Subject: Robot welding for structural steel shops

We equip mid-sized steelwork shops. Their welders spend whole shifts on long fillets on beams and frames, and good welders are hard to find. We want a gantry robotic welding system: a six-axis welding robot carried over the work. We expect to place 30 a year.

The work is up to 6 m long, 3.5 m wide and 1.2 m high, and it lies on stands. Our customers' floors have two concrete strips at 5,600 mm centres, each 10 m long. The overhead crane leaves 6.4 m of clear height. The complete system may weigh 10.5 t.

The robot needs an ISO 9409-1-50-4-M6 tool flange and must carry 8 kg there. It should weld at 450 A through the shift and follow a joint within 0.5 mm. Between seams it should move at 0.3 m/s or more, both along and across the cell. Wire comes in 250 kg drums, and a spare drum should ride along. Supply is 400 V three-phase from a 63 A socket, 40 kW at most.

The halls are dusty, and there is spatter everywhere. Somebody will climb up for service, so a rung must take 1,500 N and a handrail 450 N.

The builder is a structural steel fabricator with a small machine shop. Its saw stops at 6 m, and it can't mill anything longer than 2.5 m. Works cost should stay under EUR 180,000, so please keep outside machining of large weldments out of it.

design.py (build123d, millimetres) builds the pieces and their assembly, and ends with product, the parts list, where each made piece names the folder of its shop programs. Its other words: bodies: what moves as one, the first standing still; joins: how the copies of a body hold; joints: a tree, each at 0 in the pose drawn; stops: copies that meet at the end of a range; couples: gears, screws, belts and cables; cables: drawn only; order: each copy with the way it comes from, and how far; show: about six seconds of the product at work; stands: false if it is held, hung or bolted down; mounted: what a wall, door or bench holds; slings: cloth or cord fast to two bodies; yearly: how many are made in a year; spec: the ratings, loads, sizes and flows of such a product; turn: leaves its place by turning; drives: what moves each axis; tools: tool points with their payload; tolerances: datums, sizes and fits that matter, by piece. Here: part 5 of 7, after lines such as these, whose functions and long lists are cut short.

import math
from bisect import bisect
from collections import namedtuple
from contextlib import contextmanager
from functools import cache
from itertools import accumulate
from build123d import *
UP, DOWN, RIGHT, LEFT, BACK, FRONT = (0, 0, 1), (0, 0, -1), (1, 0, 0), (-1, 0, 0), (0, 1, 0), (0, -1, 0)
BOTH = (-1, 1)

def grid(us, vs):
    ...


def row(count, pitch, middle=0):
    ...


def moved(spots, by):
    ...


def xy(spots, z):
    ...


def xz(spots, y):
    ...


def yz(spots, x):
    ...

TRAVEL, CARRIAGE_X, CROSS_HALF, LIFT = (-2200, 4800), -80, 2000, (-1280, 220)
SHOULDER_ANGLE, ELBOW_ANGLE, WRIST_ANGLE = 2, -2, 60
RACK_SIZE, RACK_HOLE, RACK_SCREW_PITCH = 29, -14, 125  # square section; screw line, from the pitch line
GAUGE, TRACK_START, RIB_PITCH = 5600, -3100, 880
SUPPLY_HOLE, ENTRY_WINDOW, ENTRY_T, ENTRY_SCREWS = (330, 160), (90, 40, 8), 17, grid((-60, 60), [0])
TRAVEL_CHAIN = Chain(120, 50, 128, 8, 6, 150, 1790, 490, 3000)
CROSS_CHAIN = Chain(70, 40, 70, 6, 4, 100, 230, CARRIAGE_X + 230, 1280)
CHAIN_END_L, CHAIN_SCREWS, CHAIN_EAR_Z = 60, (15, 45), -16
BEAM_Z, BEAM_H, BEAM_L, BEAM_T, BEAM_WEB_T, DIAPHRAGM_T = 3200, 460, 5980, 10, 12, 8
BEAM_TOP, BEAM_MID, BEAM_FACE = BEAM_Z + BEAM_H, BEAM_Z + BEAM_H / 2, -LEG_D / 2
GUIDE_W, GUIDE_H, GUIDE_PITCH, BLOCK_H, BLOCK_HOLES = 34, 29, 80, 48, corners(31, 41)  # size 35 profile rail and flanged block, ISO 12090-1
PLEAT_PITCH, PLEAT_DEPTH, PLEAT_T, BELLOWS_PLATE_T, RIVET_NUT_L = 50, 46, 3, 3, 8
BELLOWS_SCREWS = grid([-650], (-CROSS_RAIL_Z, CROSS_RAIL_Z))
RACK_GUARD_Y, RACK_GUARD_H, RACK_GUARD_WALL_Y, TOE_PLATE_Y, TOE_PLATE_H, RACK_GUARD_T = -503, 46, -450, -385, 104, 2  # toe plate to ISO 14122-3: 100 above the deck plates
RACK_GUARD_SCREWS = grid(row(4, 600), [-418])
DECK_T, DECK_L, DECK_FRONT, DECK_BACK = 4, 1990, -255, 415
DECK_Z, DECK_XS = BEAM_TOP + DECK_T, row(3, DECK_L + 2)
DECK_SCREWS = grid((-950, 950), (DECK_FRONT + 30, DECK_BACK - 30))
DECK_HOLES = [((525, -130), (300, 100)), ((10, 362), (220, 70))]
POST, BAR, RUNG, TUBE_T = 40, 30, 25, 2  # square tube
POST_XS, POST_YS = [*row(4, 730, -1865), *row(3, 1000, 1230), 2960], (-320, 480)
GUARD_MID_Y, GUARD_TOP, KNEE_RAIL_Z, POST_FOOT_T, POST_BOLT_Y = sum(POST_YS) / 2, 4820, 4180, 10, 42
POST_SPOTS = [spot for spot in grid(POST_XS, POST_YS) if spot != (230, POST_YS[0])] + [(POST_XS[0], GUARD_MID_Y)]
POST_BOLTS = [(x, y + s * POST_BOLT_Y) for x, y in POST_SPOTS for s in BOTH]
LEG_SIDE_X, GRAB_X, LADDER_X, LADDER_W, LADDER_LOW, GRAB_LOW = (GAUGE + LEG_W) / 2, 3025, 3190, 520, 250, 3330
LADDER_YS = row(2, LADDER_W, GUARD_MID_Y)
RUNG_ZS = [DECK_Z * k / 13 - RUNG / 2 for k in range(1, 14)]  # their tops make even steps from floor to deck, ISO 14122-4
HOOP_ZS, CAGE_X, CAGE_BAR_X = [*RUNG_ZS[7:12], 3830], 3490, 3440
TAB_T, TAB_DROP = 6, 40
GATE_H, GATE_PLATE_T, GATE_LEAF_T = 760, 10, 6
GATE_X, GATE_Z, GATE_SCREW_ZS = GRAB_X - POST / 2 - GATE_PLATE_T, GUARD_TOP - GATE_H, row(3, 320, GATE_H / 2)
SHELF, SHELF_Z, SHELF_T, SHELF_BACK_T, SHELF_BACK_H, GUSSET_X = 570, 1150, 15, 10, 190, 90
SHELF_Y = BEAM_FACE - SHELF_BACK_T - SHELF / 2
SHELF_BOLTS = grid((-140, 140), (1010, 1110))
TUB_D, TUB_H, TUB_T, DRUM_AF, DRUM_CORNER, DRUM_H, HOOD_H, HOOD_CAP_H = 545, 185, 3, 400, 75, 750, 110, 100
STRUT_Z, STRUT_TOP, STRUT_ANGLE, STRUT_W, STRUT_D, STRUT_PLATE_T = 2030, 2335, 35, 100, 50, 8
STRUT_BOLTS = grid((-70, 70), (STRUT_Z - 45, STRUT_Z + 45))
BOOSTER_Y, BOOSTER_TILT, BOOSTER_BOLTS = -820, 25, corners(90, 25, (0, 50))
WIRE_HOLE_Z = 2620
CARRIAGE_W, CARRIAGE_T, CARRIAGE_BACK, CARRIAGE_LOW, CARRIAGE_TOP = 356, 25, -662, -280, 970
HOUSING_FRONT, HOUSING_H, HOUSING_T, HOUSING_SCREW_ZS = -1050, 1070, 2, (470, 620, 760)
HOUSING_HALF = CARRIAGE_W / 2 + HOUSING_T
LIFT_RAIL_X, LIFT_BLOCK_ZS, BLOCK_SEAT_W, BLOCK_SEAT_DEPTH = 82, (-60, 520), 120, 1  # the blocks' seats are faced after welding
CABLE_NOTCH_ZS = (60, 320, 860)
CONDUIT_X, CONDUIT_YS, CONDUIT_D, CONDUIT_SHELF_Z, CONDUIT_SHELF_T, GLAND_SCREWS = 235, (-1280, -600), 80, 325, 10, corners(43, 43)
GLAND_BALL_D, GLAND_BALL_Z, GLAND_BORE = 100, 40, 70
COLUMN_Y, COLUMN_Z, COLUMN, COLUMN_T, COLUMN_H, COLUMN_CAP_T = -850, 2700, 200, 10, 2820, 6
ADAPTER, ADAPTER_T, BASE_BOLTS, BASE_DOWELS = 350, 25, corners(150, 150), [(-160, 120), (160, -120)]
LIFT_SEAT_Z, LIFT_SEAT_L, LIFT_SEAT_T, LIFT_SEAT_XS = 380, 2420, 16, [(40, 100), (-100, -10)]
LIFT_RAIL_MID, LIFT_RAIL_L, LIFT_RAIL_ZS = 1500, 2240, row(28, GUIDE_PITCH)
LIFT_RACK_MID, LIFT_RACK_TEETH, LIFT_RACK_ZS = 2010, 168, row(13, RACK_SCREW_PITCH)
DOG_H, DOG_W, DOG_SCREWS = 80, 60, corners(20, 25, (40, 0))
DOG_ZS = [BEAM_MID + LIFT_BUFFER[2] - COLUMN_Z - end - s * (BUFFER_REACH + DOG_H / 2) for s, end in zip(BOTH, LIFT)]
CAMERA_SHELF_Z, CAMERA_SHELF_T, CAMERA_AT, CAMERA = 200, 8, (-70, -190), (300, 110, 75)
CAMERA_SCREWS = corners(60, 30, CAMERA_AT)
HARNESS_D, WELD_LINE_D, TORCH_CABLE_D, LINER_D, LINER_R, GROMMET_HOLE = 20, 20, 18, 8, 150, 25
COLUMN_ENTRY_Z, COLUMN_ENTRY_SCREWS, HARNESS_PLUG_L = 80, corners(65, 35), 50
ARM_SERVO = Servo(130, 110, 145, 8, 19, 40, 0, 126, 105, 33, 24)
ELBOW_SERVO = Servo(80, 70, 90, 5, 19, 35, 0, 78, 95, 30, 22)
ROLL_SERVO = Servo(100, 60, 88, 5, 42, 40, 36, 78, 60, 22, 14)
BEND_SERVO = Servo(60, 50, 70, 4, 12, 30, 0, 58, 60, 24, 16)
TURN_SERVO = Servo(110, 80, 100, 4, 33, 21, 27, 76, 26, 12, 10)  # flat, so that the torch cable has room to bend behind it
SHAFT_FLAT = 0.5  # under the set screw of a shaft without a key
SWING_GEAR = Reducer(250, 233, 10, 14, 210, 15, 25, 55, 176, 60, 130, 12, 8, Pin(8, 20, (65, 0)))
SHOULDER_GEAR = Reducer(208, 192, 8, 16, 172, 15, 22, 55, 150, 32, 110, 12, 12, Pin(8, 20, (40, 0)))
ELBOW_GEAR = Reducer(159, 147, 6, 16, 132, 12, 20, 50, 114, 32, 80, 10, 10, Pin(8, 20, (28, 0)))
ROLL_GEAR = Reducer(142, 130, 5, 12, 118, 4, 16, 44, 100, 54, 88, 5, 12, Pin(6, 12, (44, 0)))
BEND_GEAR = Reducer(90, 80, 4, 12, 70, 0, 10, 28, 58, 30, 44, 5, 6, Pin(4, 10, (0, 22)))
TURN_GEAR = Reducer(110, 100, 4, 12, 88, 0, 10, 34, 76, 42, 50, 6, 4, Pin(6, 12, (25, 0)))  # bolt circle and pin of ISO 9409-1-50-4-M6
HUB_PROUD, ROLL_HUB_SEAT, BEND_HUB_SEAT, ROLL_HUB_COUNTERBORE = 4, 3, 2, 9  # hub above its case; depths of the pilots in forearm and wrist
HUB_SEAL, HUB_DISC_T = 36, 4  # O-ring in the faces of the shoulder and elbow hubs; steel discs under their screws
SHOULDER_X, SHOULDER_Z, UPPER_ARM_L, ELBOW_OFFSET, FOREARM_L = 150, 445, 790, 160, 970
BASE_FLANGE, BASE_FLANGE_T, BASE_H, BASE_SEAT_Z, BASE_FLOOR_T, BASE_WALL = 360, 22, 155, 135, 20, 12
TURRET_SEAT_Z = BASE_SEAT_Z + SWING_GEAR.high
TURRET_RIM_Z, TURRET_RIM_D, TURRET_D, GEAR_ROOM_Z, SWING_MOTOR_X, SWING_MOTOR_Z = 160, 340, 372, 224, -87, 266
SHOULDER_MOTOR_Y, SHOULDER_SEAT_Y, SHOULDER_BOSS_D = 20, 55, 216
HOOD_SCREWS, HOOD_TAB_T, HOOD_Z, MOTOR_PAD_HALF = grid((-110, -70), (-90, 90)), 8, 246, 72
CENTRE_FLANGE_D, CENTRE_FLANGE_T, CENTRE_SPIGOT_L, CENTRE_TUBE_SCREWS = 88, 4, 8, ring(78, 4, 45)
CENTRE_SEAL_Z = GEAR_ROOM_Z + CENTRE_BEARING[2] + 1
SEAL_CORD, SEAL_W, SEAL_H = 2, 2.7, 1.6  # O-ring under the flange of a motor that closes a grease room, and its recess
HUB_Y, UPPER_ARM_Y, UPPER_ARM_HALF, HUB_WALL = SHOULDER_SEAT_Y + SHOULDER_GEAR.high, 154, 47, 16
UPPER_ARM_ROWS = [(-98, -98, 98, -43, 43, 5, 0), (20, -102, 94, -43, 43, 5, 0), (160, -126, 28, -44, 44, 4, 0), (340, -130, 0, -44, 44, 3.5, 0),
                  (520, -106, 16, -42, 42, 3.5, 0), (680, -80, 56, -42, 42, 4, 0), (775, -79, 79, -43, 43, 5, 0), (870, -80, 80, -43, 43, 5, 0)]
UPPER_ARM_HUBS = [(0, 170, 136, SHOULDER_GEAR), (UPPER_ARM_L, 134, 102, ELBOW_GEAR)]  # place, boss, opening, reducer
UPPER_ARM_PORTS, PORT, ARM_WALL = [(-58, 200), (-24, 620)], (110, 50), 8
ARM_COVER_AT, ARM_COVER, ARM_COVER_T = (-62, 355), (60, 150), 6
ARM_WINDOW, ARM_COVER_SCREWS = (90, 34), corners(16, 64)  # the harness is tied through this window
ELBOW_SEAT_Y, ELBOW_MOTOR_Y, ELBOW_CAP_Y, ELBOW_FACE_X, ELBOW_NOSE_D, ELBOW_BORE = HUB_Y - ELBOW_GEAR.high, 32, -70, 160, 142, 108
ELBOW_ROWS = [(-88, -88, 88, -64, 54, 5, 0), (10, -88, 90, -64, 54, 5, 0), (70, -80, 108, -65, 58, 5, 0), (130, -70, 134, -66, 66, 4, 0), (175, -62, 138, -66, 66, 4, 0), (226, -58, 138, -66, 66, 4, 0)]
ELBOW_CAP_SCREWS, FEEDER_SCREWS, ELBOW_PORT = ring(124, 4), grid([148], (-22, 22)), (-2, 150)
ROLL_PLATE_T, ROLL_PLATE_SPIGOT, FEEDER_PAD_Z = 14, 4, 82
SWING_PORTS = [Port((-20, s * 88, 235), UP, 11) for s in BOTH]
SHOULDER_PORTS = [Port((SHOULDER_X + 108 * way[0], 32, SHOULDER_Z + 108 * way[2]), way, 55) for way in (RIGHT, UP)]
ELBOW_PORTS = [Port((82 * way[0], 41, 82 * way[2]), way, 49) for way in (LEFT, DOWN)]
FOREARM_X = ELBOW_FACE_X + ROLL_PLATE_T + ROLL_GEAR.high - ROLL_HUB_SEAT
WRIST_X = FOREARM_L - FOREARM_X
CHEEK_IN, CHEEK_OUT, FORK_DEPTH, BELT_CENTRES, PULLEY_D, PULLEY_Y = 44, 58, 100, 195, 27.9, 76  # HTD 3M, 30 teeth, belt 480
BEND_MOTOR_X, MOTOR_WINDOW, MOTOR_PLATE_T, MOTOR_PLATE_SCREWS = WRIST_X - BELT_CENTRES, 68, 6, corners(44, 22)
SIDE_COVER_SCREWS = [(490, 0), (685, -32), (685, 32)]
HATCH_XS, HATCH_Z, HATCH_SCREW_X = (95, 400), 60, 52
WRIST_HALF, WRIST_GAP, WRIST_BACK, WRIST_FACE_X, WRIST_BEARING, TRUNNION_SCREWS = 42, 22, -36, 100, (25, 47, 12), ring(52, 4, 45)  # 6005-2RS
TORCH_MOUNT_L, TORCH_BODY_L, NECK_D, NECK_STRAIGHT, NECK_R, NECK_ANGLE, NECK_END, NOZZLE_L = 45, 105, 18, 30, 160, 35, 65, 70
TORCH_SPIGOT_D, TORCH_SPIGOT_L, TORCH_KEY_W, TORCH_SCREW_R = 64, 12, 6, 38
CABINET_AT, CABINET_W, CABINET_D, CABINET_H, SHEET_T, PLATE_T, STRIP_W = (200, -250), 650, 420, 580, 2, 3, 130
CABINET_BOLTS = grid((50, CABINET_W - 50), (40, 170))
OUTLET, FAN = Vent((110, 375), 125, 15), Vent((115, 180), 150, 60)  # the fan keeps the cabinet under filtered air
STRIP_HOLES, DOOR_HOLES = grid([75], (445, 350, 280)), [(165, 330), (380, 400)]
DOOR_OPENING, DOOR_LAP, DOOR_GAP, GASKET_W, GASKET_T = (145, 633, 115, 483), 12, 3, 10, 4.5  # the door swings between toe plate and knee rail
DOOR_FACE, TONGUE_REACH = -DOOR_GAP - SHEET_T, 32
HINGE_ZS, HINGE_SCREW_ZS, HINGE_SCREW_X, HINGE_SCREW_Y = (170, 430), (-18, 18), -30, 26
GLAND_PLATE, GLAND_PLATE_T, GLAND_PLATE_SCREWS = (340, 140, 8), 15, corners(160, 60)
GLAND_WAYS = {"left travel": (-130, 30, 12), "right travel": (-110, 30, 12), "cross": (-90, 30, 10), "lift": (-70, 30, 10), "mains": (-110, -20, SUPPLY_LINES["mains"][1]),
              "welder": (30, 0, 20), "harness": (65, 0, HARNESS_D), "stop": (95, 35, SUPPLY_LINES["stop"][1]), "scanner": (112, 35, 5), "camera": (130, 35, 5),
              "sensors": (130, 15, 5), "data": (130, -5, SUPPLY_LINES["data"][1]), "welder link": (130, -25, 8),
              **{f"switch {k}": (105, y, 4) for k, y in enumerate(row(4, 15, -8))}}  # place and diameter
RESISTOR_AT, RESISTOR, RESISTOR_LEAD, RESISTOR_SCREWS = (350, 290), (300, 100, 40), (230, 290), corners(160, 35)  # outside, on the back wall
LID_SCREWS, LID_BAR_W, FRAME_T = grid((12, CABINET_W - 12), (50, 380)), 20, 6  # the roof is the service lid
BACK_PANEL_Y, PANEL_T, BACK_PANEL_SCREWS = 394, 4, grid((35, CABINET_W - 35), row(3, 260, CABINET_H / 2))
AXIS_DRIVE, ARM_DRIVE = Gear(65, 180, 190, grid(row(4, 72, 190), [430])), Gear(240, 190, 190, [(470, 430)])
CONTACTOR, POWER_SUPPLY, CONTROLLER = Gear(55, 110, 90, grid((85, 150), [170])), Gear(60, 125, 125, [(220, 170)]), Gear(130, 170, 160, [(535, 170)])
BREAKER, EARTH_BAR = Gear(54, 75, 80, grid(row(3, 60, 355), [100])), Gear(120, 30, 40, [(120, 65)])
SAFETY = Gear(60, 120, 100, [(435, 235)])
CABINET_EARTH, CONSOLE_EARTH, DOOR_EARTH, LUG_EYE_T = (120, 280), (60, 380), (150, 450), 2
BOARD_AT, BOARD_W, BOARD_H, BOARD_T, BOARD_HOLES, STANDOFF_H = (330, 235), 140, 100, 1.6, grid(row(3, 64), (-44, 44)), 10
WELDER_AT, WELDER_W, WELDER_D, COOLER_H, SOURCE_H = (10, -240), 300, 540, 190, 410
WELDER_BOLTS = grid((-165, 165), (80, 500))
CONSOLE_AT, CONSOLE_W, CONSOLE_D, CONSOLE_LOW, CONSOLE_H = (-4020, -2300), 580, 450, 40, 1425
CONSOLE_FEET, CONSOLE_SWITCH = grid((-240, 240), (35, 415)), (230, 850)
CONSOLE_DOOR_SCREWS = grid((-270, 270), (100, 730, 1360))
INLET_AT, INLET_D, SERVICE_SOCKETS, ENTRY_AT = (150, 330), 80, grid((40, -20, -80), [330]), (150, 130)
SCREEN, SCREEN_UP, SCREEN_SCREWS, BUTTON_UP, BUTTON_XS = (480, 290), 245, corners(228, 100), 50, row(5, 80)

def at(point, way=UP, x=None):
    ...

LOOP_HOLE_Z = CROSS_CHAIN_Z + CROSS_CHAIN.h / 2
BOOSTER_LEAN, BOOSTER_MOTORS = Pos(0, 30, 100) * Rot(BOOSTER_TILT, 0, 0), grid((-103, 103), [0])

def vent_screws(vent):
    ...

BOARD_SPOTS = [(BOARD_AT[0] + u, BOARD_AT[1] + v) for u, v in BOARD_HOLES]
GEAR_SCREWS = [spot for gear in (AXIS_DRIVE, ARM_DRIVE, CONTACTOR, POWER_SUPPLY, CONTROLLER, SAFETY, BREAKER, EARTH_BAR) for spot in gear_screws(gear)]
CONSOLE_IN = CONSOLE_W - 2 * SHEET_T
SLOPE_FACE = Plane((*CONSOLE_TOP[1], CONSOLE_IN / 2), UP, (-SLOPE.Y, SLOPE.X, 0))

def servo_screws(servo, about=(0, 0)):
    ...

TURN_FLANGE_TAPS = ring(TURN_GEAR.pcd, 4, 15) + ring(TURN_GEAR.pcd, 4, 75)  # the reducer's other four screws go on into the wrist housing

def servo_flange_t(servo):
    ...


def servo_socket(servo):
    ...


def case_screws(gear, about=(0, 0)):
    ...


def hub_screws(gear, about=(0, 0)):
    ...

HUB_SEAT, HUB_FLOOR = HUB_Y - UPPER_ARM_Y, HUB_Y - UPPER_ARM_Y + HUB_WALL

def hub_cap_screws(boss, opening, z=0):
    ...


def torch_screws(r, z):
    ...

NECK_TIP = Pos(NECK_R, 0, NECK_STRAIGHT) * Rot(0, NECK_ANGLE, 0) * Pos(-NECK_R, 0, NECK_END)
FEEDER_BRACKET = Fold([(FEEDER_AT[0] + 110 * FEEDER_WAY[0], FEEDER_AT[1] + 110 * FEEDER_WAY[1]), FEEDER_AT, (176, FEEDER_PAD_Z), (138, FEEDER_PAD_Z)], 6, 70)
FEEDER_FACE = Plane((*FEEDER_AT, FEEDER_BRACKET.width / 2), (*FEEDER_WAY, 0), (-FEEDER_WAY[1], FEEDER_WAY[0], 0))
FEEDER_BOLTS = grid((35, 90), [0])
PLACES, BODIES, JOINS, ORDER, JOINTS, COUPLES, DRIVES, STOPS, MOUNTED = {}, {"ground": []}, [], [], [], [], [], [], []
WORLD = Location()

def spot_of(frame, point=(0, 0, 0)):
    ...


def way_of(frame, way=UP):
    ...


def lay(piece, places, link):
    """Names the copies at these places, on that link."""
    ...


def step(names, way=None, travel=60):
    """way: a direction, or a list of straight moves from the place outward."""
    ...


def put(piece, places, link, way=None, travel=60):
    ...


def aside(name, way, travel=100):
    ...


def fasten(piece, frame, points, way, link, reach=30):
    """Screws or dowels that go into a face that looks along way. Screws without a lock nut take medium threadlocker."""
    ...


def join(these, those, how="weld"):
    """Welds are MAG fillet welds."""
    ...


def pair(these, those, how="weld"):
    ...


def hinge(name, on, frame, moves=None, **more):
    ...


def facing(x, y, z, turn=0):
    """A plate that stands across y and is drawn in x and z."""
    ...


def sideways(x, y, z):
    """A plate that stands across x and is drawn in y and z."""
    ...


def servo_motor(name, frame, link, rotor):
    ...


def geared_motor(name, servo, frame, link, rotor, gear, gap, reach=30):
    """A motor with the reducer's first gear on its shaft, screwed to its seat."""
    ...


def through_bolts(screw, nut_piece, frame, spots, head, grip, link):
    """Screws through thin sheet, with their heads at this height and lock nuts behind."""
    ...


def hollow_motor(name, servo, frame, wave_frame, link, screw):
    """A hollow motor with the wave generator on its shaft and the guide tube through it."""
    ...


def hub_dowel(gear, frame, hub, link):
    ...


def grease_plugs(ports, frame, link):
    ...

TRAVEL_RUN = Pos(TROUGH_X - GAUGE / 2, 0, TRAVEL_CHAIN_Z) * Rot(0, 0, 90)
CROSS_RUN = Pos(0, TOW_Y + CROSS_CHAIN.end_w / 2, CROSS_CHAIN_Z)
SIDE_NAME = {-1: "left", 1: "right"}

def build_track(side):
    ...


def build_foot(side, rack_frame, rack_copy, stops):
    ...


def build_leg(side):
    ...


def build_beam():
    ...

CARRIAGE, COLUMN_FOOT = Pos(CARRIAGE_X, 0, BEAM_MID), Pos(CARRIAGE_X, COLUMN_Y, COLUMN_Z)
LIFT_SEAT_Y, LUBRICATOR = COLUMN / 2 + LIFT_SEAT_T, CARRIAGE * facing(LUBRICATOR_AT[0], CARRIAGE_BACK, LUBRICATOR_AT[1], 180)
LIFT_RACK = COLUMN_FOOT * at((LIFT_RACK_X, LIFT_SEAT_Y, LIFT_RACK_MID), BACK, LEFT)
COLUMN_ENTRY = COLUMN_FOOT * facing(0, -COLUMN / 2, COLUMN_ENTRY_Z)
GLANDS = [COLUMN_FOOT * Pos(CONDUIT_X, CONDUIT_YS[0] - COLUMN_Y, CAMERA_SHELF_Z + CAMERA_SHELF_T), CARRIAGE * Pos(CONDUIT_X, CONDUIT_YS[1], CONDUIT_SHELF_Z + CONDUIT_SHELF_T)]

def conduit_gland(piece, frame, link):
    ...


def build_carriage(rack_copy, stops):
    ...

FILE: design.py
def build_column():
    k, link = COLUMN_FOOT, "column"
    with aside("column", DOWN, 2450):
        column = put("Column tube", k * Pos(0, 0, ADAPTER_T), link)
        join(put("Arm adapter", k, link, DOWN) + put("Column cap", k * Pos(0, 0, COLUMN_H - COLUMN_CAP_T), link, UP), column)
        join(put("Camera shelf", k * Pos(0, 0, CAMERA_SHELF_Z), link, FRONT) + put("Column strip", k * Pos(COLUMN / 2, 0, 0), link, RIGHT), column)
        for piece in ("Lift rail seat", "Lift rack seat"):
            join(put(piece, k * at((0, LIFT_SEAT_Y, LIFT_SEAT_Z), BACK, LEFT), link, BACK), column, "glue")
        for x in (-LIFT_RAIL_X, LIFT_RAIL_X):
            rail = k * at((x, LIFT_SEAT_Y, LIFT_RAIL_MID), BACK, UP)
            put("Lift rail", rail, link, BACK)
            fasten("Screw M8x45", rail, xy(grid(LIFT_RAIL_ZS, [0]), GUIDE_H - 12), UP, link)
        put("Lift rack", LIFT_RACK, link, BACK)
        fasten("Screw M8x50", LIFT_RACK, xy(grid([RACK_HOLE], LIFT_RACK_ZS), RACK_SIZE - 8), UP, link)
    put("Lift dog", [k * Pos(-COLUMN / 2, 0, z) for z in DOG_ZS], link, LEFT)
    fasten("Screw M10x70", k, [(-COLUMN / 2 - DOG_W, y, z + v) for z in DOG_ZS for y, v in DOG_SCREWS], LEFT, link)
    step(lay("Column entry gland", COLUMN_ENTRY, link) + lay("Harness plug", COLUMN_ENTRY, link), FRONT, 100)
    fasten("Screw M6x25", COLUMN_ENTRY, xy(COLUMN_ENTRY_SCREWS, ENTRY_T), UP, link)
    camera = k * Pos(*CAMERA_AT, CAMERA_SHELF_Z)
    step(lay("Overview camera", camera, link) + lay("Camera window", camera, link), FRONT, 200)
    fasten("Screw M6x16", k, xy(CAMERA_SCREWS, CAMERA_SHELF_Z + CAMERA_SHELF_T), UP, link)
    conduit_gland("Conduit gland", GLANDS[0], link)


def build_covers():
    c, link = CARRIAGE, "carriage"
    with aside("carriage housing", FRONT, 450):
        join(put("Carriage housing", c * Pos(0, CARRIAGE_BACK, CARRIAGE_LOW), link), put("Housing side", c * sideways(CARRIAGE_W / 2, 0, 0), link, RIGHT))
    for s in BOTH:
        out, face = (s, 0, 0), HOUSING_HALF + BELLOWS_PLATE_T
        fasten("Button screw M6x12", c, yz(grid([CARRIAGE_BACK - CARRIAGE_T / 2], HOUSING_SCREW_ZS), s * HOUSING_HALF), out, link)
        put("Bellows plate", c * sideways(s * (face - BELLOWS_PLATE_T / 2), 0, 0), link, out)
        put("Left bellows" if s < 0 else "Right bellows", Pos(-BEAM_L / 2 if s < 0 else CARRIAGE_X + face, 0, BEAM_MID), "portal", FRONT, 250)
        put("Button screw M6x16", [c * at(p, out) for p in yz(BELLOWS_SCREWS, s * (face + PLEAT_T))], link, out, 20)
        fasten("Button screw M6x16", Pos(0, 0, BEAM_MID), yz(BELLOWS_SCREWS, s * (BEAM_L / 2 + BEAM_T)), out, "portal")


ARM = COLUMN_FOOT * Rot(0, 180, 0)
SHOULDER = ARM * Pos(SHOULDER_X, 0, SHOULDER_Z)
UPPER_ARM = SHOULDER * Rot(0, SHOULDER_ANGLE, 0)
ELBOW = UPPER_ARM * Pos(0, 0, UPPER_ARM_L) * Rot(0, ELBOW_ANGLE, 0)
FOREARM = ELBOW * Pos(FOREARM_X, 0, ELBOW_OFFSET)
WRIST = FOREARM * Pos(WRIST_X, 0, 0) * Rot(0, -WRIST_ANGLE, 0)
TURN_CASE = WRIST * at((WRIST_FACE_X + servo_flange_t(TURN_SERVO), 0, 0), RIGHT, UP)
FLANGE = TURN_CASE * Pos(0, 0, TURN_GEAR.high)
NECK = FLANGE * Pos(0, 0, TORCH_MOUNT_L + TORCH_BODY_L)
SWING_MOTOR = ARM * Pos(SWING_MOTOR_X, 0, SWING_MOTOR_Z)
SHOULDER_MOTOR = SHOULDER * at((0, SHOULDER_MOTOR_Y, 0), FRONT, LEFT)
ELBOW_MOTOR = ELBOW * at((0, ELBOW_MOTOR_Y, 0), FRONT, UP)
ROLL_PLATE = ELBOW * at((ELBOW_FACE_X, 0, ELBOW_OFFSET), RIGHT)
ROLL_MOTOR = ROLL_PLATE * at((0, 0, -ROLL_PLATE_SPIGOT), DOWN)
BEND_MOTOR = FOREARM * at((BEND_MOTOR_X, CHEEK_OUT, 0), FRONT, LEFT)
TURN_MOTOR = TURN_CASE * Rot(180, 0, 0)
FEEDER_FOLD = ELBOW * facing(0, FEEDER_BRACKET.width / 2, 0)
FEEDER = FEEDER_FOLD * Location(FEEDER_FACE)


def arm_axis(name, on, moves, frame, stroke, motor, first, hub, ratio, follower=None, **rating):
    hinge(name, on, frame, moves, range=list(stroke))
    COUPLES.append({"follows": follower or name + " rotor", "drive": name, "ratio": ratio, "between": first + hub, "unit": True})
    DRIVES.append({"joint": name, "by": motor, "brake": True, **rating})


def cycloidal(name, gear, frame, hub_turn, link, hub_link, screw):
    with aside(name.lower() + " reducer", way_of(frame), 80):
        hub = lay(f"{name} reducer hub", frame * Rot(0, 0, hub_turn), hub_link)
        centre = lay("Swing centre gear", frame * at((0, 0, -gear.spigot - 0.05), DOWN, LEFT), "swing gear") if gear is SWING_GEAR else []
        step(lay(f"{name} reducer case", frame, link) + hub + centre)
        put(f"{name} O-ring", frame * Pos(0, 0, -7), link, way_of(frame, DOWN), 30)
        hub_dowel(gear, frame * Rot(0, 0, hub_turn), hub, hub_link)
        put("Centre tube seal" if centre else "Hub seal", frame * Pos(0, 0, gear.high - SEAL_H / 2), hub_link, way_of(frame), 20)
        if centre:
            bearing = ARM * Pos(0, 0, GEAR_ROOM_Z)
            step(join(lay("Centre bearing inner", bearing, "swing gear"), centre, "press") + lay("Centre bearing outer", bearing, link), way_of(bearing), 20)
    fasten(screw, frame, xy(case_screws(gear), gear.flange), UP, link)
    return centre + hub


def build_wrist():
    with aside("wrist", way_of(FOREARM, RIGHT), 200):
        housing = put("Wrist housing", WRIST, "wrist")
        ring_frame = WRIST * at((0, -WRIST_HALF, 0), BACK)
        rings = step(lay("Wrist bearing inner", ring_frame, "forearm") + lay("Wrist bearing outer", ring_frame, "wrist"), FRONT, 20)
        join(rings[1:], housing, "press")
        with aside("turn motor", way_of(TURN_CASE), 100):
            motor, wave = hollow_motor("Turn", TURN_SERVO, TURN_MOTOR, TURN_CASE * Pos(0, 0, TURN_SERVO.reach - 17) * Rot(0, 0, 180), "wrist", 4)
        with aside("turn reducer", way_of(TURN_CASE), 40):
            hub = lay("Turn reducer hub", TURN_CASE, "flange")
            step(lay("Turn reducer case", TURN_CASE, "wrist") + hub)
            hub_dowel(TURN_GEAR, TURN_CASE, hub, "flange")
        fasten("Screw M4x16", TURN_CASE, xy(TURN_FLANGE_TAPS, TURN_GEAR.flange), UP, "wrist")
        fasten("Screw M4x25", TURN_CASE, xy(servo_screws(TURN_SERVO), TURN_GEAR.flange), UP, "wrist")
    arm_axis("turn", "wrist", "flange", FLANGE, (-400, 400), motor, wave, hub, -50, rated=16, peak=45, speed=500)
    trunnion = FOREARM * at((WRIST_X, -CHEEK_OUT, 0), BACK)
    put("Wrist trunnion", trunnion, "forearm", FRONT, 40)
    fasten("Screw M4x16", trunnion, xy(TRUNNION_SCREWS, -4), DOWN, "forearm")
    inward = at((0, CHEEK_OUT + BEND_GEAR.flange, 0), FRONT)
    case = FOREARM * Pos(WRIST_X, 0, 0) * inward
    hub, wave = lay("Bend reducer hub", WRIST * inward, "wrist"), lay("Bend wave generator", case, "bend rotor")
    with aside("bend reducer", BACK, 40):
        step(lay("Bend reducer case", case, "forearm") + hub + wave)
        hub_dowel(BEND_GEAR, WRIST * inward, hub, "wrist")
    hinge("bend rotor", "forearm", case)
    fasten("Screw M4x20", case, xy(case_screws(BEND_GEAR), 0), DOWN, "forearm")
    fasten("Screw M5x35", WRIST * inward, xy(hub_screws(BEND_GEAR), 0), DOWN, "wrist")
    plate = FOREARM * at((BEND_MOTOR_X, CHEEK_OUT, 0), BACK)
    with aside("bend motor", BACK, 130):
        motor = servo_motor("Bend", BEND_MOTOR, "forearm", "bend motor")
        put("Bend motor plate", plate, "forearm", BACK, 40)
        fasten("Screw M4x12", BEND_MOTOR, xy(servo_screws(BEND_SERVO), servo_flange_t(BEND_SERVO)), UP, "forearm")
    fasten("Screw M4x12", plate, xy(MOTOR_PLATE_SCREWS, MOTOR_PLATE_T), UP, "forearm")
    shafts = {link: FOREARM * at((x, PULLEY_Y, 0), BACK, UP) for x, link in ((BEND_MOTOR_X, "bend motor"), (WRIST_X, "bend rotor"))}
    pulleys = [name for link, pulley in shafts.items() for name in lay("Pulley", pulley, link)]
    belt = lay("Wrist belt", FOREARM * at((WRIST_X - BELT_CENTRES / 2, PULLEY_Y, 0), BACK), "forearm")
    with aside("belt drive", BACK, 30):  # both flanged pulleys go onto their shafts with the belt round them
        step(belt)
        step(pulleys, BACK, 20)
    for link, pulley in shafts.items():
        fasten("Set screw M4x5", pulley, [(SHAFT_FLAT - BEND_SERVO.shaft / 2 - 5, 0, -3.5)], LEFT, link)
    arm_axis("bend", "forearm", "wrist", WRIST * at((0, 0, 0), FRONT), (-120 - WRIST_ANGLE, 120 - WRIST_ANGLE), motor, wave, hub, -80, rated=34, peak=74, speed=360)
    COUPLES.append({"follows": "bend motor", "drive": "bend rotor", "between": pulleys, "belt": belt[0]})
    for piece, s in (("Belt cover", 1), ("Cable cover", -1)):
        cover = FOREARM * at((0, s * CHEEK_OUT, 0), (0, s, 0))
        put(piece, cover, "forearm", (0, s, 0))
        fasten("Screw M4x12", cover, xy(SIDE_COVER_SCREWS, 6), UP, "forearm")


def build_forearm():
    ahead, behind, case = way_of(ROLL_PLATE), way_of(ROLL_PLATE, DOWN), ROLL_PLATE * Pos(0, 0, ROLL_PLATE_T)
    with aside("forearm", ahead, 160):
        put("Forearm", FOREARM, "forearm")
        build_wrist()
        with aside("roll reducer", behind):
            hub = lay("Roll reducer hub", case, "forearm")
            step(lay("Roll reducer case", case, "elbow") + hub)
            hub_dowel(ROLL_GEAR, case, hub, "forearm")
        fasten("Screw M5x50", case, xy(hub_screws(ROLL_GEAR), ROLL_HUB_COUNTERBORE - ROLL_GEAR.spigot), DOWN, "forearm")
        put("Roll plate", ROLL_PLATE, "elbow", behind)
        with aside("roll motor", behind, 80):
            motor, wave = hollow_motor("Roll", ROLL_SERVO, ROLL_MOTOR, ROLL_MOTOR * Pos(0, 0, 1 - ROLL_SERVO.reach), "elbow", 5)
        fasten("Screw M5x16", ROLL_MOTOR, xy(servo_screws(ROLL_SERVO), servo_flange_t(ROLL_SERVO)), UP, "elbow")
    for point in xy(case_screws(ROLL_GEAR), ROLL_GEAR.flange):
        fasten("Screw M5x40", case, [point], UP, "elbow")
    for x in HATCH_XS:
        put("Forearm hatch", FOREARM * Pos(x, 0, HATCH_Z), "forearm", way_of(FOREARM))
        fasten("Screw M4x12", FOREARM, xy(grid(row(2, 2 * HATCH_SCREW_X, x), [0]), HATCH_Z + 6), UP, "forearm")
    arm_axis("roll", "elbow", "forearm", ROLL_MOTOR, (-175, 175), motor, wave, hub, -50, rated=48, peak=127, speed=360)

def build_arm():
    with aside("arm", DOWN, 100):
        turret = put("Turret", ARM, "turret")
        grease_plugs(SWING_PORTS + SHOULDER_PORTS, ARM, "turret")
        join(put("Centre shaft seal", ARM * Pos(0, 0, CENTRE_SEAL_Z), "turret", UP, 100), turret, "press")
        centre, hub = cycloidal("Swing", SWING_GEAR, ARM * at((0, 0, TURRET_SEAT_Z), DOWN), 0, "turret", "column", "Screw M10x40")
        put("Swing centre tube", ARM * Pos(0, 0, BASE_SEAT_Z), "column", UP, 140)
        fasten("Screw M4x12", ARM, xy(CENTRE_TUBE_SCREWS, BASE_SEAT_Z - CENTRE_FLANGE_T), DOWN, "column")
        put("Arm base", ARM, "column", UP, 80)
        fasten("Screw M12x40", ARM, xy(hub_screws(SWING_GEAR), BASE_SEAT_Z - BASE_FLOOR_T), DOWN, "column")
        motor, gear = geared_motor("Arm", ARM_SERVO, SWING_MOTOR, "turret", "swing rotor", "Swing input gear", ARM_SERVO.reach - 20)
        hinge("swing gear", "turret", ARM)
        arm_axis("swing", "column", "turret", ARM, (-180, 180), motor, [centre], [hub], -25.2, "swing gear", rated=800, peak=2400, speed=175)
        COUPLES.append({"follows": "swing rotor", "drive": "swing gear", "ratio": -4.8, "between": gear + [centre], "unit": True})
        put("Turret hood", ARM * Pos(0, 0, HOOD_Z), "turret", DOWN, 220)
        fasten("Screw M4x16", ARM, xy(HOOD_SCREWS, HOOD_Z + HOOD_TAB_T), UP, "turret")

        shoulder = SHOULDER * at((0, SHOULDER_SEAT_Y, 0), BACK)
        hub = cycloidal("Shoulder", SHOULDER_GEAR, shoulder, SHOULDER_ANGLE, "turret", "upper arm", "Screw M8x35")
        motor, gear = geared_motor("Arm", ARM_SERVO, SHOULDER_MOTOR, "turret", "shoulder rotor", "Shoulder input gear", ARM_SERVO.reach - 20)
        # Past 133 the wrist can reach the carriage housing, which the controller keeps it from.
        arm_axis("shoulder", "turret", "upper arm", shoulder, (-95 - SHOULDER_ANGLE, 155 - SHOULDER_ANGLE), motor, gear, hub, -121, rated=800, peak=2400, speed=175)
        casting = UPPER_ARM * Pos(0, UPPER_ARM_Y, 0)
        with aside("upper arm", BACK, 60):
            limb = put("Upper arm", casting, "upper arm")
            ports = [casting * at((x, y, z), FRONT) for (x, z), y in zip(UPPER_ARM_PORTS, (UPPER_ARM_ROWS[2][3], UPPER_ARM_ROWS[5][3]))]
            join(put("Port grommet", ports, "upper arm", FRONT, 20), limb, "press")
            cover = casting * at((ARM_COVER_AT[0], -UPPER_ARM_HALF, ARM_COVER_AT[1]), FRONT)
            put("Upper arm cover", cover, "upper arm", FRONT)
            fasten("Button screw M4x12", cover, xy(ARM_COVER_SCREWS, ARM_COVER_T), UP, "upper arm")
        put("Shoulder hub disc", casting * at((0, HUB_FLOOR, 0), BACK), "upper arm", BACK, 100)
        fasten("Screw M12x40", casting, xz(hub_screws(SHOULDER_GEAR), HUB_FLOOR + HUB_DISC_T), BACK, "upper arm")

        elbow = ELBOW * at((0, ELBOW_SEAT_Y, 0), BACK)
        with aside("elbow", FRONT, 60):
            housing = put("Elbow housing", ELBOW, "elbow")
            grease_plugs(ELBOW_PORTS, ELBOW, "elbow")
            join(put("Elbow grommet", ELBOW * at((ELBOW_PORT[0], ELBOW_ROWS[-1][4], ELBOW_PORT[1]), BACK), "elbow", BACK, 20), housing, "press")
            hub = cycloidal("Elbow", ELBOW_GEAR, elbow, -ELBOW_ANGLE, "elbow", "upper arm", "Screw M6x30")
            motor, gear = geared_motor("Elbow", ELBOW_SERVO, ELBOW_MOTOR, "elbow", "elbow rotor", "Elbow input gear", ELBOW_SERVO.reach - 18)
            cap = ELBOW * at((0, ELBOW_CAP_Y, 0), FRONT)
            put("Elbow motor cap", cap, "elbow", FRONT, 80)
            fasten("Screw M4x12", cap, xy(ELBOW_CAP_SCREWS, 4), UP, "elbow")
        arm_axis("elbow", "upper arm", "elbow", elbow, (-180 - ELBOW_ANGLE, 75 - ELBOW_ANGLE), motor, gear, hub, -121, rated=320, peak=960, speed=175)
        put("Elbow hub disc", casting * at((0, HUB_FLOOR, UPPER_ARM_L), BACK), "upper arm", BACK, 100)
        fasten("Screw M10x35", casting, xz(hub_screws(ELBOW_GEAR, (0, UPPER_ARM_L)), HUB_FLOOR + HUB_DISC_T), BACK, "upper arm")
        for piece, (z, boss, opening, _) in zip(("Shoulder cap", "Elbow cap"), UPPER_ARM_HUBS):
            cap = casting * at((0, UPPER_ARM_HALF, z), BACK)
            put(piece, cap, "upper arm", BACK)
            fasten("Screw M4x12", cap, xy(hub_cap_screws(boss, opening), 4), UP, "upper arm")
        build_forearm()
        put("Feeder bracket", FEEDER_FOLD, "elbow", way_of(ELBOW, DOWN), 20)
        fasten("Screw M6x16", ELBOW, xy(FEEDER_SCREWS, FEEDER_PAD_Z - FEEDER_BRACKET.t), DOWN, "elbow")
        put("Wire feeder", FEEDER, "elbow", way_of(FEEDER))
        fasten("Screw M6x16", FEEDER, xy(FEEDER_BOLTS, -FEEDER_BRACKET.t), DOWN, "elbow")
        join(fasten("Dowel 10x30", COLUMN_FOOT, [(-x, y, -15) for x, y in BASE_DOWELS], UP, "column"), ["Arm base-1"], "press")
    for point in xy(BASE_BOLTS, BASE_FLANGE_T):
        fasten("Screw M16x45", ARM, [point], UP, "column")

    out, mount = way_of(FLANGE), FLANGE * Rot(0, 0, 180)
    put("Crash mount", mount, "flange", out)
    fasten("Screw M6x16", FLANGE, xy(hub_screws(TURN_GEAR), 8), UP, "flange")
    step(lay("Torch body", mount * Pos(0, 0, TORCH_MOUNT_L), "flange") + lay("Torch neck", NECK, "flange")
         + lay("Contact tip", NECK * NECK_TIP, "flange") + lay("Gas nozzle", NECK * NECK_TIP, "flange"), out)
    for point, way in torch_screws(TORCH_SCREW_R, TORCH_MOUNT_L):
        fasten("Screw M5x14", mount, [point], way, "flange")
    put("Seam camera", mount * Pos(0, 46, 0), "flange", way_of(mount, BACK))
    fasten("Screw M4x12", mount, [(0, 50, 16), (0, 50, 32)], BACK, "flange")


def build_deck():
    put("Middle deck plate", Pos(0, 0, BEAM_TOP), "portal", UP)
    put("Deck plate", [Pos(x, GUARD_MID_Y, BEAM_TOP) * Rot(0, 0, 180 * (x > 0)) for x in DECK_XS[::2]], "portal", UP)
    fasten("Button screw M6x12", WORLD, [(x + u, v, DECK_Z) for x in DECK_XS for u, v in DECK_SCREWS], UP, "portal")
    for x in DECK_XS:
        put("Rack guard", sideways(x - DECK_L / 2, 0, BEAM_TOP), "portal", [(0, 80, 0), (0, 0, 150)])
        fasten("Button screw M6x12", Pos(x, 0, BEAM_TOP), xy(RACK_GUARD_SCREWS, RACK_GUARD_T), UP, "portal")


def build_guardrail():
    link, foot = "portal", BEAM_TOP + POST_FOOT_T
    with aside("guardrail", UP, 100):
        feet = put("Post foot", [Pos(x, y, BEAM_TOP) for x, y in POST_SPOTS], link)
        posts = dict(zip(POST_SPOTS, pair(put("Guard post", [Pos(x, y, foot) for x, y in POST_SPOTS], link, UP), feet)))
        for y in POST_YS:
            xs = [x for x in POST_XS if (x, y) in posts]
            for a, b in zip(xs, xs[1:]):
                piece = "Short knee rail" if b - a < 900 else "Knee rail" if b - a < 1500 else "Long knee rail"
                join(put(piece, at((a + POST / 2, y, KNEE_RAIL_Z), RIGHT), link, FRONT), [posts[a, y], posts[b, y]])
        x, ys = POST_XS[0], [POST_YS[0], GUARD_MID_Y, POST_YS[1]]
        for a, b in zip(ys, ys[1:]):
            join(put("End knee rail", at((x, a + POST / 2, KNEE_RAIL_Z), BACK), link, LEFT), [posts[x, a], posts[x, b]])
        z = GUARD_TOP - POST / 2
        rails = [join(put("Hand rail", at((x - POST / 2, y, z), RIGHT), link, UP), [posts[spot] for spot in posts if spot[1] == y])[0] for y in POST_YS]
        join(put("End hand rail", at((x, POST_YS[0] + POST / 2, z), BACK), link, UP), rails + [posts[x, GUARD_MID_Y]])
        for s in BOTH:
            pair(put("Tube plug", [at((s * (POST_XS[-1] + POST / 2), y, z), (s, 0, 0)) for y in POST_YS], link, (s, 0, 0)), rails, "press")
    for bolts in zip(POST_BOLTS[::2], POST_BOLTS[1::2]):
        fasten("Screw M10x20", WORLD, xy(bolts, foot), UP, link, TOE_PLATE_H)


def build_ladder():
    link, stays, bracket_x = "portal", grid(LADDER_YS, RUNG_ZS[1:11]), BEAM_L / 2 + BEAM_T
    with aside("ladder", RIGHT, 200):
        stringers = put("Ladder stringer", [Pos(LADDER_X, y, LADDER_LOW) for y in LADDER_YS], link)
        join(put("Rung", [at((LADDER_X, LADDER_YS[0] + POST / 2, z), BACK) for z in RUNG_ZS], link, RIGHT), stringers)
        tops = pair(put("Grab top", [at((GRAB_X, y, GUARD_TOP - POST / 2), RIGHT, UP) for y in LADDER_YS], link, UP), stringers)
        posts = pair(put("Grab post", [Pos(GRAB_X, y, GRAB_LOW) for y in LADDER_YS], link, LEFT), tops)
        for z in (RUNG_ZS[11], HOOP_ZS[-1], KNEE_RAIL_Z):
            pair(pair(put("Grab tie", [at((GRAB_X + POST / 2, y, z), RIGHT) for y in LADDER_YS], link, FRONT), posts), stringers)
        pair(put("Grab bracket", [sideways(bracket_x, y, GRAB_LOW) for y in LADDER_YS], link, LEFT), posts)
        pair(put("Gate plate", [sideways(GATE_X, y, GATE_Z) for y in LADDER_YS], link, LEFT), posts)
        arms = pair(put("Ladder stay", [at(p, RIGHT) for p in yz(stays, LEG_SIDE_X + TAB_T)], link, LEFT), [stringers[y > GUARD_MID_Y] for y, _ in stays])
        pair(put("Stay tab", [at(p, RIGHT) for p in yz(stays, LEG_SIDE_X)], link, LEFT), arms)
        hoops = join(put("Cage hoop", [Pos(CAGE_X, GUARD_MID_Y, z) for z in HOOP_ZS], link, RIGHT), stringers)
        out = LADDER_W / 2 + RUNG
        for x, y, way in ((CAGE_BAR_X, -out, FRONT), (CAGE_BAR_X, out, BACK), (CAGE_X + out, 0, RIGHT)):
            join(put("Cage bar", Pos(x, GUARD_MID_Y + y, HOOP_ZS[0] - RUNG / 2), link, way), hoops)
    fasten("Bolt M10x16", WORLD, [(LEG_SIDE_X + TAB_T, y, z - TAB_DROP) for y, z in stays] + yz(grid(LADDER_YS, [GRAB_LOW - 30]), GRAB_X - POST / 2), RIGHT, link)
    gate = sideways(GATE_X, GUARD_MID_Y, GATE_Z)
    put("Ladder gate", gate, link, LEFT)
    fasten("Screw M8x16", gate, xy(grid([LADDER_W / 2], GATE_SCREW_ZS), -GATE_LEAF_T), DOWN, link)


def build_wire_supply(side):
    s, link, top = Pos(side * GAUGE / 2, 0, 0), "portal", SHELF_Z + SHELF_T
    with aside(SIDE_NAME[side] + " shelf", FRONT, 100):
        back = put("Shelf back", s * facing(0, BEAM_FACE, top), link)
        shelf = join(put("Drum shelf", s * Pos(0, SHELF_Y, SHELF_Z), link, FRONT), back)
        join(put("Shelf gusset", [s * sideways(x, BEAM_FACE - SHELF_BACK_T, SHELF_Z) for x in (-GUSSET_X, GUSSET_X)], link, DOWN, 200), back + shelf)
        join(put("Drum tub", s * Pos(0, SHELF_Y, top), link, UP), shelf)
    fasten("Bolt M10x20", s, xz(SHELF_BOLTS, BEAM_FACE - SHELF_BACK_T), FRONT, link)
    drum = join(put("Wire drum", s * Pos(0, SHELF_Y, top), link, UP, TUB_H + 20), shelf, "rests")
    hood = s * Pos(0, SHELF_Y, top + DRUM_H)
    cone = join(put("Drum hood", hood, link, UP), drum, "press")  # it is pushed into the drum's mouth and held by the drum's own clips
    join(put("Hood cap", hood * Pos(0, 0, HOOD_H), link, UP), cone, "press")  # sold as one with the hood
    foot, plate = s * facing(0, BEAM_FACE, STRUT_Z), s * Pos(0, BOOSTER_Y, STRUT_TOP)
    with aside(SIDE_NAME[side] + " booster", FRONT, 20):
        strut = put("Booster strut", s * Pos(0, BEAM_FACE - STRUT_PLATE_T, STRUT_Z) * Rot(STRUT_ANGLE, 0, 0) * Rot(0, 0, 90), link)
        join(put("Strut foot", foot, link, BACK) + put("Booster plate", plate, link, UP), strut)
        booster = plate * Pos(0, 0, STRUT_PLATE_T)
        step(lay("Wire booster", booster, link) + lay("Booster motor", [booster * BOOSTER_LEAN * Pos(*spot) for spot in BOOSTER_MOTORS], link), UP)
        fasten("Screw M8x20", plate, xy(BOOSTER_BOLTS, 0), DOWN, link)
    fasten("Screw M8x16", s, xz(STRUT_BOLTS, BEAM_FACE - STRUT_PLATE_T), FRONT, link)
    join(put("Grommet", s * facing(0, BEAM_FACE, WIRE_HOLE_Z), link, FRONT, 20), ["Leg front-1" if side > 0 else "Pierced leg front-1"], "press")


CABINET, WELDER, CONSOLE = Pos(*CABINET_AT, DECK_Z), Pos(*WELDER_AT, DECK_Z), Pos(*CONSOLE_AT, 0)


def panel_mount(piece, frame, link):
    put(piece, frame, link, way_of(frame))
    put(f"{piece} block" if piece.endswith("switch") else "Panel nut", frame * at((0, 0, -SHEET_T), DOWN), link, way_of(frame, DOWN), 50)


def build_cabinet():
    c, link = CABINET, "portal"
    with aside("cabinet case", UP, 100):
        floor = put("Cabinet floor", c, link)
        shell = join(put("Cabinet shell", c * Pos(0, 0, PLATE_T), link, UP), floor)
        join(put("Panel rail", [c * Pos(0, 0, 15), c * Pos(CABINET_W, 0, CABINET_H - 15) * Rot(0, 180, 0)], link, FRONT), shell)
        join(put("Lid bar", [c * Pos(x, 0, CABINET_H - SHEET_T) for x, _ in LID_SCREWS[::2]], link, UP), shell)
        frame = join(put("Door frame", c * facing(0, 0, 0), link, FRONT), floor + shell)
        join(put("Switch strip", c * facing(0, 0, 0), link, FRONT), floor + shell + frame)
    fasten("Screw M8x16", c, xy(CABINET_BOLTS, PLATE_T), UP, link)
    put("Earth lug", c * Pos(*CABINET_EARTH, PLATE_T), link, UP)
    fasten("Screw M6x20", c, xy([CABINET_EARTH], PLATE_T + LUG_EYE_T), UP, link)
    glands = Pos(*DECK_HOLES[0][0], DECK_Z + PLATE_T)
    put("Gland plate", glands, link, UP, CABINET_H)
    fasten("Screw M6x30", glands, xy(GLAND_PLATE_SCREWS, GLAND_PLATE_T), UP, link)
    resistor = c * at((RESISTOR_AT[0], CABINET_D, RESISTOR_AT[1]), BACK)
    put("Braking resistor", resistor, link, BACK)
    through_bolts("Screw M4x12", "Lock nut M4", resistor, RESISTOR_SCREWS, PLATE_T, PLATE_T + SHEET_T, link)
    panel = c * facing(0, BACK_PANEL_Y, 0)
    with aside("back panel", UP, CABINET_H):
        put("Back panel", panel * Pos(0, 0, -PANEL_T), link)
        for piece, gear in (("Axis amplifier", AXIS_DRIVE), ("Arm amplifier", ARM_DRIVE), ("Contactor", CONTACTOR), ("Power supply", POWER_SUPPLY),
                            ("Motion controller", CONTROLLER), ("Safety controller", SAFETY), ("Earth bar", EARTH_BAR)):
            put(piece, [panel * Pos(*spot) for spot in gear.spots], link, FRONT)
        for piece, spot in zip(("Control breaker", "Welder breaker", "Drive breaker"), BREAKER.spots):
            put(piece, panel * Pos(*spot), link, FRONT)
        fasten("Screw M4x8", panel, xy(GEAR_SCREWS, PLATE_T), UP, link)
        put("Board standoff", [panel * Pos(*spot) for spot in BOARD_SPOTS], link, FRONT)
        put("Stop board", panel * Pos(*BOARD_AT, STANDOFF_H), link, FRONT, 200)
        fasten("Screw M3x6", panel, xy(BOARD_SPOTS, STANDOFF_H + BOARD_T), UP, link)
    fasten("Screw M4x8", panel, xy(BACK_PANEL_SCREWS, 0), UP, link)
    for piece, vent in (("Outlet filter", OUTLET), ("Filter fan", FAN)):
        wall = c * sideways(CABINET_W, *vent.at)
        put(piece, wall, link, RIGHT)
        through_bolts("Screw M4x16", "Lock nut M4", wall, vent_screws(vent), 6, 6 + SHEET_T, link)
    for piece, point in zip(("Stop button", "Push button", "Main switch"), xz(STRIP_HOLES[::-1], -SHEET_T)):
        panel_mount(piece, c * facing(*point), link)
    with aside("cabinet door", FRONT):  # it opens over the bellows, with the carriage run aside; door and latch are drawn shut, without joints
        door = put("Cabinet door", c * facing(0, -DOOR_GAP, 0), link)
        join(put("Door gasket", c * facing(0, -DOOR_GAP, 0), link, BACK), door, "glue")
        for piece, point in zip(("Door handle", "Status display"), xz(DOOR_HOLES, DOOR_FACE)):
            panel_mount(piece, c * facing(*point), link)
    for z in HINGE_ZS:
        leaf = c * Pos(CABINET_W, 0, z)
        put("Door hinge", leaf, link, RIGHT)
        through_bolts("Screw M4x12", "Lock nut M4", leaf * facing(0, DOOR_FACE, 0), grid([HINGE_SCREW_X], HINGE_SCREW_ZS), 2, 2 + SHEET_T, link)
        through_bolts("Screw M4x12", "Lock nut M4", leaf * sideways(0, 0, 0), grid([HINGE_SCREW_Y], HINGE_SCREW_ZS), 2, 2 + SHEET_T, link)
    latch = c * facing(DOOR_HOLES[0][0], DOOR_FACE, DOOR_HOLES[0][1])
    put("Door tongue", latch, link, UP, CABINET_H / 2)
    fasten("Screw M6x12", latch, [(0, 0, -48)], DOWN, link)
    put("Cabinet roof", c * Pos(0, 0, CABINET_H - SHEET_T), link, UP)
    fasten("Button screw M6x8", c, xy(LID_SCREWS, CABINET_H), UP, link)
    step([lay(piece, WELDER, link)[0] for piece in ("Water cooler", "Welding source", "Welder bezel", "Welder socket strip")], UP, 100)
    fasten("Screw M8x16", WELDER, xy(WELDER_BOLTS, PLATE_T), UP, link)


CONSOLE_FOLD = CONSOLE * sideways(-CONSOLE_IN / 2, 0, 0)
DESK, INLET = CONSOLE_FOLD * Location(SLOPE_FACE), CONSOLE * at((INLET_AT[0], CONSOLE_D + SHEET_T, INLET_AT[1]), BACK)


def build_console():
    c, link = CONSOLE, "ground"
    with aside("console", UP, 100):
        floor = put("Console floor", c * Pos(0, 0, CONSOLE_LOW), link)
        sides = put("Console side", c * sideways(-CONSOLE_W / 2, 0, 0), link, LEFT) + put("Console switch side", c * sideways(CONSOLE_IN / 2, 0, 0), link, RIGHT)
        join(sides, floor + put("Console apron", CONSOLE_FOLD, link, FRONT, 250) + put("Console desk", CONSOLE_FOLD, link, UP, 450) + put("Console back", c * facing(0, CONSOLE_D, 0), link, BACK))
        MOUNTED.extend(put("Console foot", [c * Pos(*spot) for spot in CONSOLE_FEET], link, DOWN, 40))  # the console only stands on the floor
        put("Foot nut", [c * Pos(*spot, CONSOLE_LOW + FRAME_T) for spot in CONSOLE_FEET], link, [(0, 0, 100), (0, CONSOLE_D, 0)])
        put("Earth lug", c * Pos(*CONSOLE_EARTH, CONSOLE_LOW + FRAME_T) * Rot(0, 0, -90), link, UP)
        fasten("Button screw M6x8", c, xy([CONSOLE_EARTH], CONSOLE_LOW + FRAME_T + LUG_EYE_T), UP, link)
        screen = DESK * Pos(0, SCREEN_UP, 0)
        computer = lay("Panel computer", screen, link)
        step(computer + join(lay("Screen glass", screen, link), computer, "glue"), way_of(screen))  # bonded by the computer's maker
        fasten("Screw M4x8", screen, xy(SCREEN_SCREWS, -SHEET_T), DOWN, link)
        for k, x in enumerate(BUTTON_XS):
            panel_mount("Stop button" if k == 1 else "Push button", DESK * Pos(x, BUTTON_UP, 0), link)
        panel_mount("Supply switch", c * sideways(CONSOLE_W / 2, *CONSOLE_SWITCH), link)
        with aside("console door", BACK):
            put("Console door", c * facing(0, CONSOLE_D + SHEET_T, 0), link)
            put("Mains inlet", INLET, link, BACK)
            fasten("Screw M6x12", INLET, xy(GLAND_SCREWS, -SHEET_T), DOWN, link)
            work, gas, guard = (c * at(p, BACK) for p in xz(SERVICE_SOCKETS, CONSOLE_D + SHEET_T))
            step(lay("Work socket body", work, link) + lay("Work lead socket", work, link), BACK)
            put("Work socket nut", work * at((0, 0, -SHEET_T), DOWN), link, FRONT, 50)
            panel_mount("Gas coupling", gas, link)
            panel_mount("Guard socket", guard, link)
            entry, stud = (c * at(p, BACK) for p in xz([ENTRY_AT, DOOR_EARTH], CONSOLE_D + SHEET_T))
            put("Cable entry gland", entry, link, BACK)
            through_bolts("Screw M6x30", "Lock nut M6", entry, ENTRY_SCREWS, ENTRY_T, ENTRY_T + SHEET_T, link)
            put("Earth lug", c * at((DOOR_EARTH[0], CONSOLE_D, DOOR_EARTH[1]), FRONT, LEFT), link, FRONT)
            through_bolts("Button screw M6x12", "Lock nut M6", stud, [(0, 0)], 0, SHEET_T + LUG_EYE_T, link)
        fasten("Button screw M6x8", c, xz(CONSOLE_DOOR_SCREWS, CONSOLE_D + SHEET_T), BACK, link)


for portal_side in BOTH:
    build_foot(portal_side, *build_track(portal_side))
    build_leg(portal_side)
build_carriage(*build_beam())
build_column()
build_arm()
build_covers()
build_deck()
build_cabinet()
build_guardrail()
build_ladder()
for portal_side in BOTH:
    build_wire_supply(portal_side)
build_console()


# ---------------------------------------------------------------- cables

CABLES = []
POWER, SERVO, SIGNAL, SHEATH, EARTH = "black rubber", "orange plastic", "grey plastic", "#cfd4d9 plastic", "green plastic"


def on(link, frame, *points, r=None):
    return [(link, Vector(spot_of(frame, p)), r) for p in points]


def cable(d, finish, *runs, r=0):
    """A cable through these corners, each rounded to its own radius, to r, or to a little over three diameters, as far as the straights allow."""
    knots = [knot for run in runs for knot in run]
    spans = [b[1] - a[1] for a, b in zip(knots, knots[1:])]
    wanted = [0, *((knot[2] or max(r, 3.3 * d)) * math.tan(math.radians(a.get_angle(b)) / 2) for knot, a, b in zip(knots[1:], spans, spans[1:])), 0]
    room = [min(1, (span.length - 1) / max(a + b, 1)) for span, a, b in zip(spans, wanted, wanted[1:])]
    through = [(*knots[0][:2], spans[0].normalized())]
    for k, (link, p, _) in enumerate(knots[1:-1]):
        a, b, reach = spans[k].normalized(), spans[k + 1].normalized(), wanted[k + 1] * min(room[k:k + 2])
        through += [(link, p - a * reach, a), (link, p + b * reach, b)] if reach > 1 else [(link, p, b)]
    through.append((*knots[-1][:2], spans[-1].normalized()))
    CABLES.append({"d": d, "finish": finish, "through": [[link, [round(v, 1) for v in p], [round(v, 3) for v in w]] for link, p, w in through]})


def plug(link, frame, servo, reach):
    x, y, z = servo_socket(servo)
    return on(link, frame, (x, y, z + reach), (x, y, z - 6))


def terminal(gear, unit, across=0, upper=False):
    u, v = gear.spots[unit]
    return (CABINET_AT[0] + u + across, CABINET_AT[1] + BACK_PANEL_Y - gear.d, DECK_Z + v + (gear.h / 2 - 20) * (1 if upper else -1))


def gland_way(name):
    return moved([GLAND_WAYS[name][:2]], DECK_HOLES[0][0])[0]


def down_from(point, way, z):
    """From a socket in the cabinet, through its gland plate, into the beam."""
    x, y = gland_way(way)
    return on("portal", WORLD, point, (point[0], y, point[2]), *[(x, y, DECK_Z + 55)] * (x != point[0]), (x, y, z))


def patch(d, finish, a, b, y):
    cable(d, finish, on("portal", WORLD, a, (a[0], y, a[2]), (b[0], y, b[2]), b))


def phases(a, b, y):
    """Three single cores of 16 mm2."""
    for x in row(3, 14):
        patch(8, POWER, (a[0] + x, *a[1:]), (b[0] + x, *b[1:]), y)


def chain_links(chain, run, fixed, moving):
    """The side bands between a drag chain's end brackets."""
    for y, out in grid(row(2, chain.w - chain.cheek), row(3, (chain.h - chain.cheek) / 2)):  # each is drawn as three strands, without pivots and crossbars
        r, low, start = chain.r + out, chain.h / 2 - out, CHAIN_END_L + math.sqrt((chain.h / 2) ** 2 - out ** 2)
        cable(chain.cheek, "black plastic", on(fixed, run, (chain.fixed + start, y, low), (chain.bend + r, y, low), (chain.bend + r, y, low + 2 * r)),
              on(moving, run, (chain.moving + start, y, low + 2 * r)), r=r)


chain_links(TRAVEL_CHAIN, TRAVEL_RUN, "ground", "portal")
chain_links(CROSS_CHAIN, CROSS_RUN, "portal", "carriage")
# Each line in the cross chain: its distance from the beam and from the chain's middle, where it leaves the beam, and where it passes the carriage plate
CROSS_LANES = {"camera": (13, 13, 90, 140), "harness": (21, 0, 45, 139), "liner": (31.5, 11, -90, 133), "weld": (42, 0, 15, 159),
               "cross": (58, 8, -15, 150), "lift": (58, -8, -30, 170), "sensors": (65, 0, -45, 0)}
CONDUIT_LANES = {"harness": (2, 16), "weld": (16, 0), "liner": (0, -4), "camera": (-12, 6)}


def cross_loop(line):
    """Out of the beam, through the cross chain, and through the carriage plate into the housing."""
    lane, out, leaves, x = CROSS_LANES[line]
    y, low, r = BEAM_FACE - lane, LOOP_HOLE_Z - out, CROSS_CHAIN.r + out
    return (on("portal", WORLD, (leaves, -250, low), (leaves, y, low)) + on("portal", WORLD, (CROSS_CHAIN.bend + r, y, low), (CROSS_CHAIN.bend + r, y, low + 2 * r), r=r)
            + on("carriage", CARRIAGE, (x, y, low + 2 * r - BEAM_MID), (x, -860 + lane, low + 2 * r - BEAM_MID)))


def to_the_back(line, y):
    lane, _, _, x = CROSS_LANES[line]
    return cross_loop(line) + on("carriage", CARRIAGE, (x, -860 + lane, CABLE_NOTCH_ZS[2]), (x, y, CABLE_NOTCH_ZS[2]))


def into_conduit(line):
    (lane, _, _, x), (u, v), z = CROSS_LANES[line], CONDUIT_LANES[line], CONDUIT_SHELF_Z - 28
    return (cross_loop(line) + on("carriage", CARRIAGE, (x, -860 + lane, z), (x, CARRIAGE_BACK + (2 if line == "liner" else 17), z), (CONDUIT_X + u, CONDUIT_YS[1] + v, z))
            + on("carriage", GLANDS[1], (u, v, GLAND_BALL_Z)))


def out_of_conduit(line, x, y):
    """From the conduit's lower gland, under the camera, toward the column. The weld line comes in from the side, behind the nearest lens."""
    (u, v), z, r = CONDUIT_LANES[line], COLUMN_ENTRY_Z, 3.1 * WELD_LINE_D
    ahead = -COLUMN / 2 - ENTRY_T - r
    turn = on("column", COLUMN_FOOT, (CONDUIT_X + u, ahead, z), (x, ahead, z), r=r) if line == "weld" else on("column", COLUMN_FOOT, (x, -215, z))
    return (on("column", GLANDS[0], (u, -v, GLAND_BALL_Z)) + on("column", COLUMN_FOOT, (CONDUIT_X + u, CONDUIT_YS[0] - COLUMN_Y - v, z))
            + turn + on("column", COLUMN_FOOT, (x, y, z)))


# Free loops beside the upper arm, which wind onto the reducers toward the ends of the shoulder's and the elbow's range
# Corners on the turret and before the first port; lane in the upper arm, across and deep; corners beyond the second port
Dress = namedtuple("Dress", "r turret before lane beyond")

ARM_DRESS = {"harness": Dress(55, [(-12, 70, 410), (-155, 70, 445), (-145, 72, 645), (12, 70, 505)], (-80, 72, 160), (-11, -6), [(-30, 84, 635), (-140, 95, 720)]),
             "weld": Dress(72, [(-11, 88, 383), (-175, 91, 445), (-150, 93, 645), (12, 93, 508)], (-62, 87, 156), (4, 2), [(-60, 93, 673), (90, 78, 625), (120, 93, 530), (260, 93, 515)]),
             "liner": Dress(72, [(-24, 72, 388), (-185, 79, 430), (-160, 80, 665), (23, 82, 540)], (-58, 81, 180), (5, -14), [(-10, 85, 632), (100, 72, 595), (125, 82, 500), (260, 79, 495)])}


def along_upper_arm(line, bore):
    """Through the first joint's centre tube, in a loop past the shoulder, through the upper arm and into the elbow's loop."""
    r, turret, before, (across, deep), beyond = ARM_DRESS[line]
    (u1, z1), (u2, z2) = moved(UPPER_ARM_PORTS, (across, 0))
    return (on("column", ARM, (*bore, 90)) + on("turret", ARM, (*bore, 328 - bore[1]), *turret, r=r)
            + on("upper arm", UPPER_ARM, before, (u1, UPPER_ARM_Y + deep, z1 + 70), (u2 - 4, UPPER_ARM_Y + deep, z2 - 70), *beyond, r=r))


def to_the_welder(x, z):
    """Up through the deck to the welding source's back."""
    y = DECK_HOLES[1][0][1] + 14
    return on("portal", WORLD, (x, y, z), (x, y, DECK_Z + 260), (x, WELDER_AT[1] + WELDER_D, DECK_Z + 260))
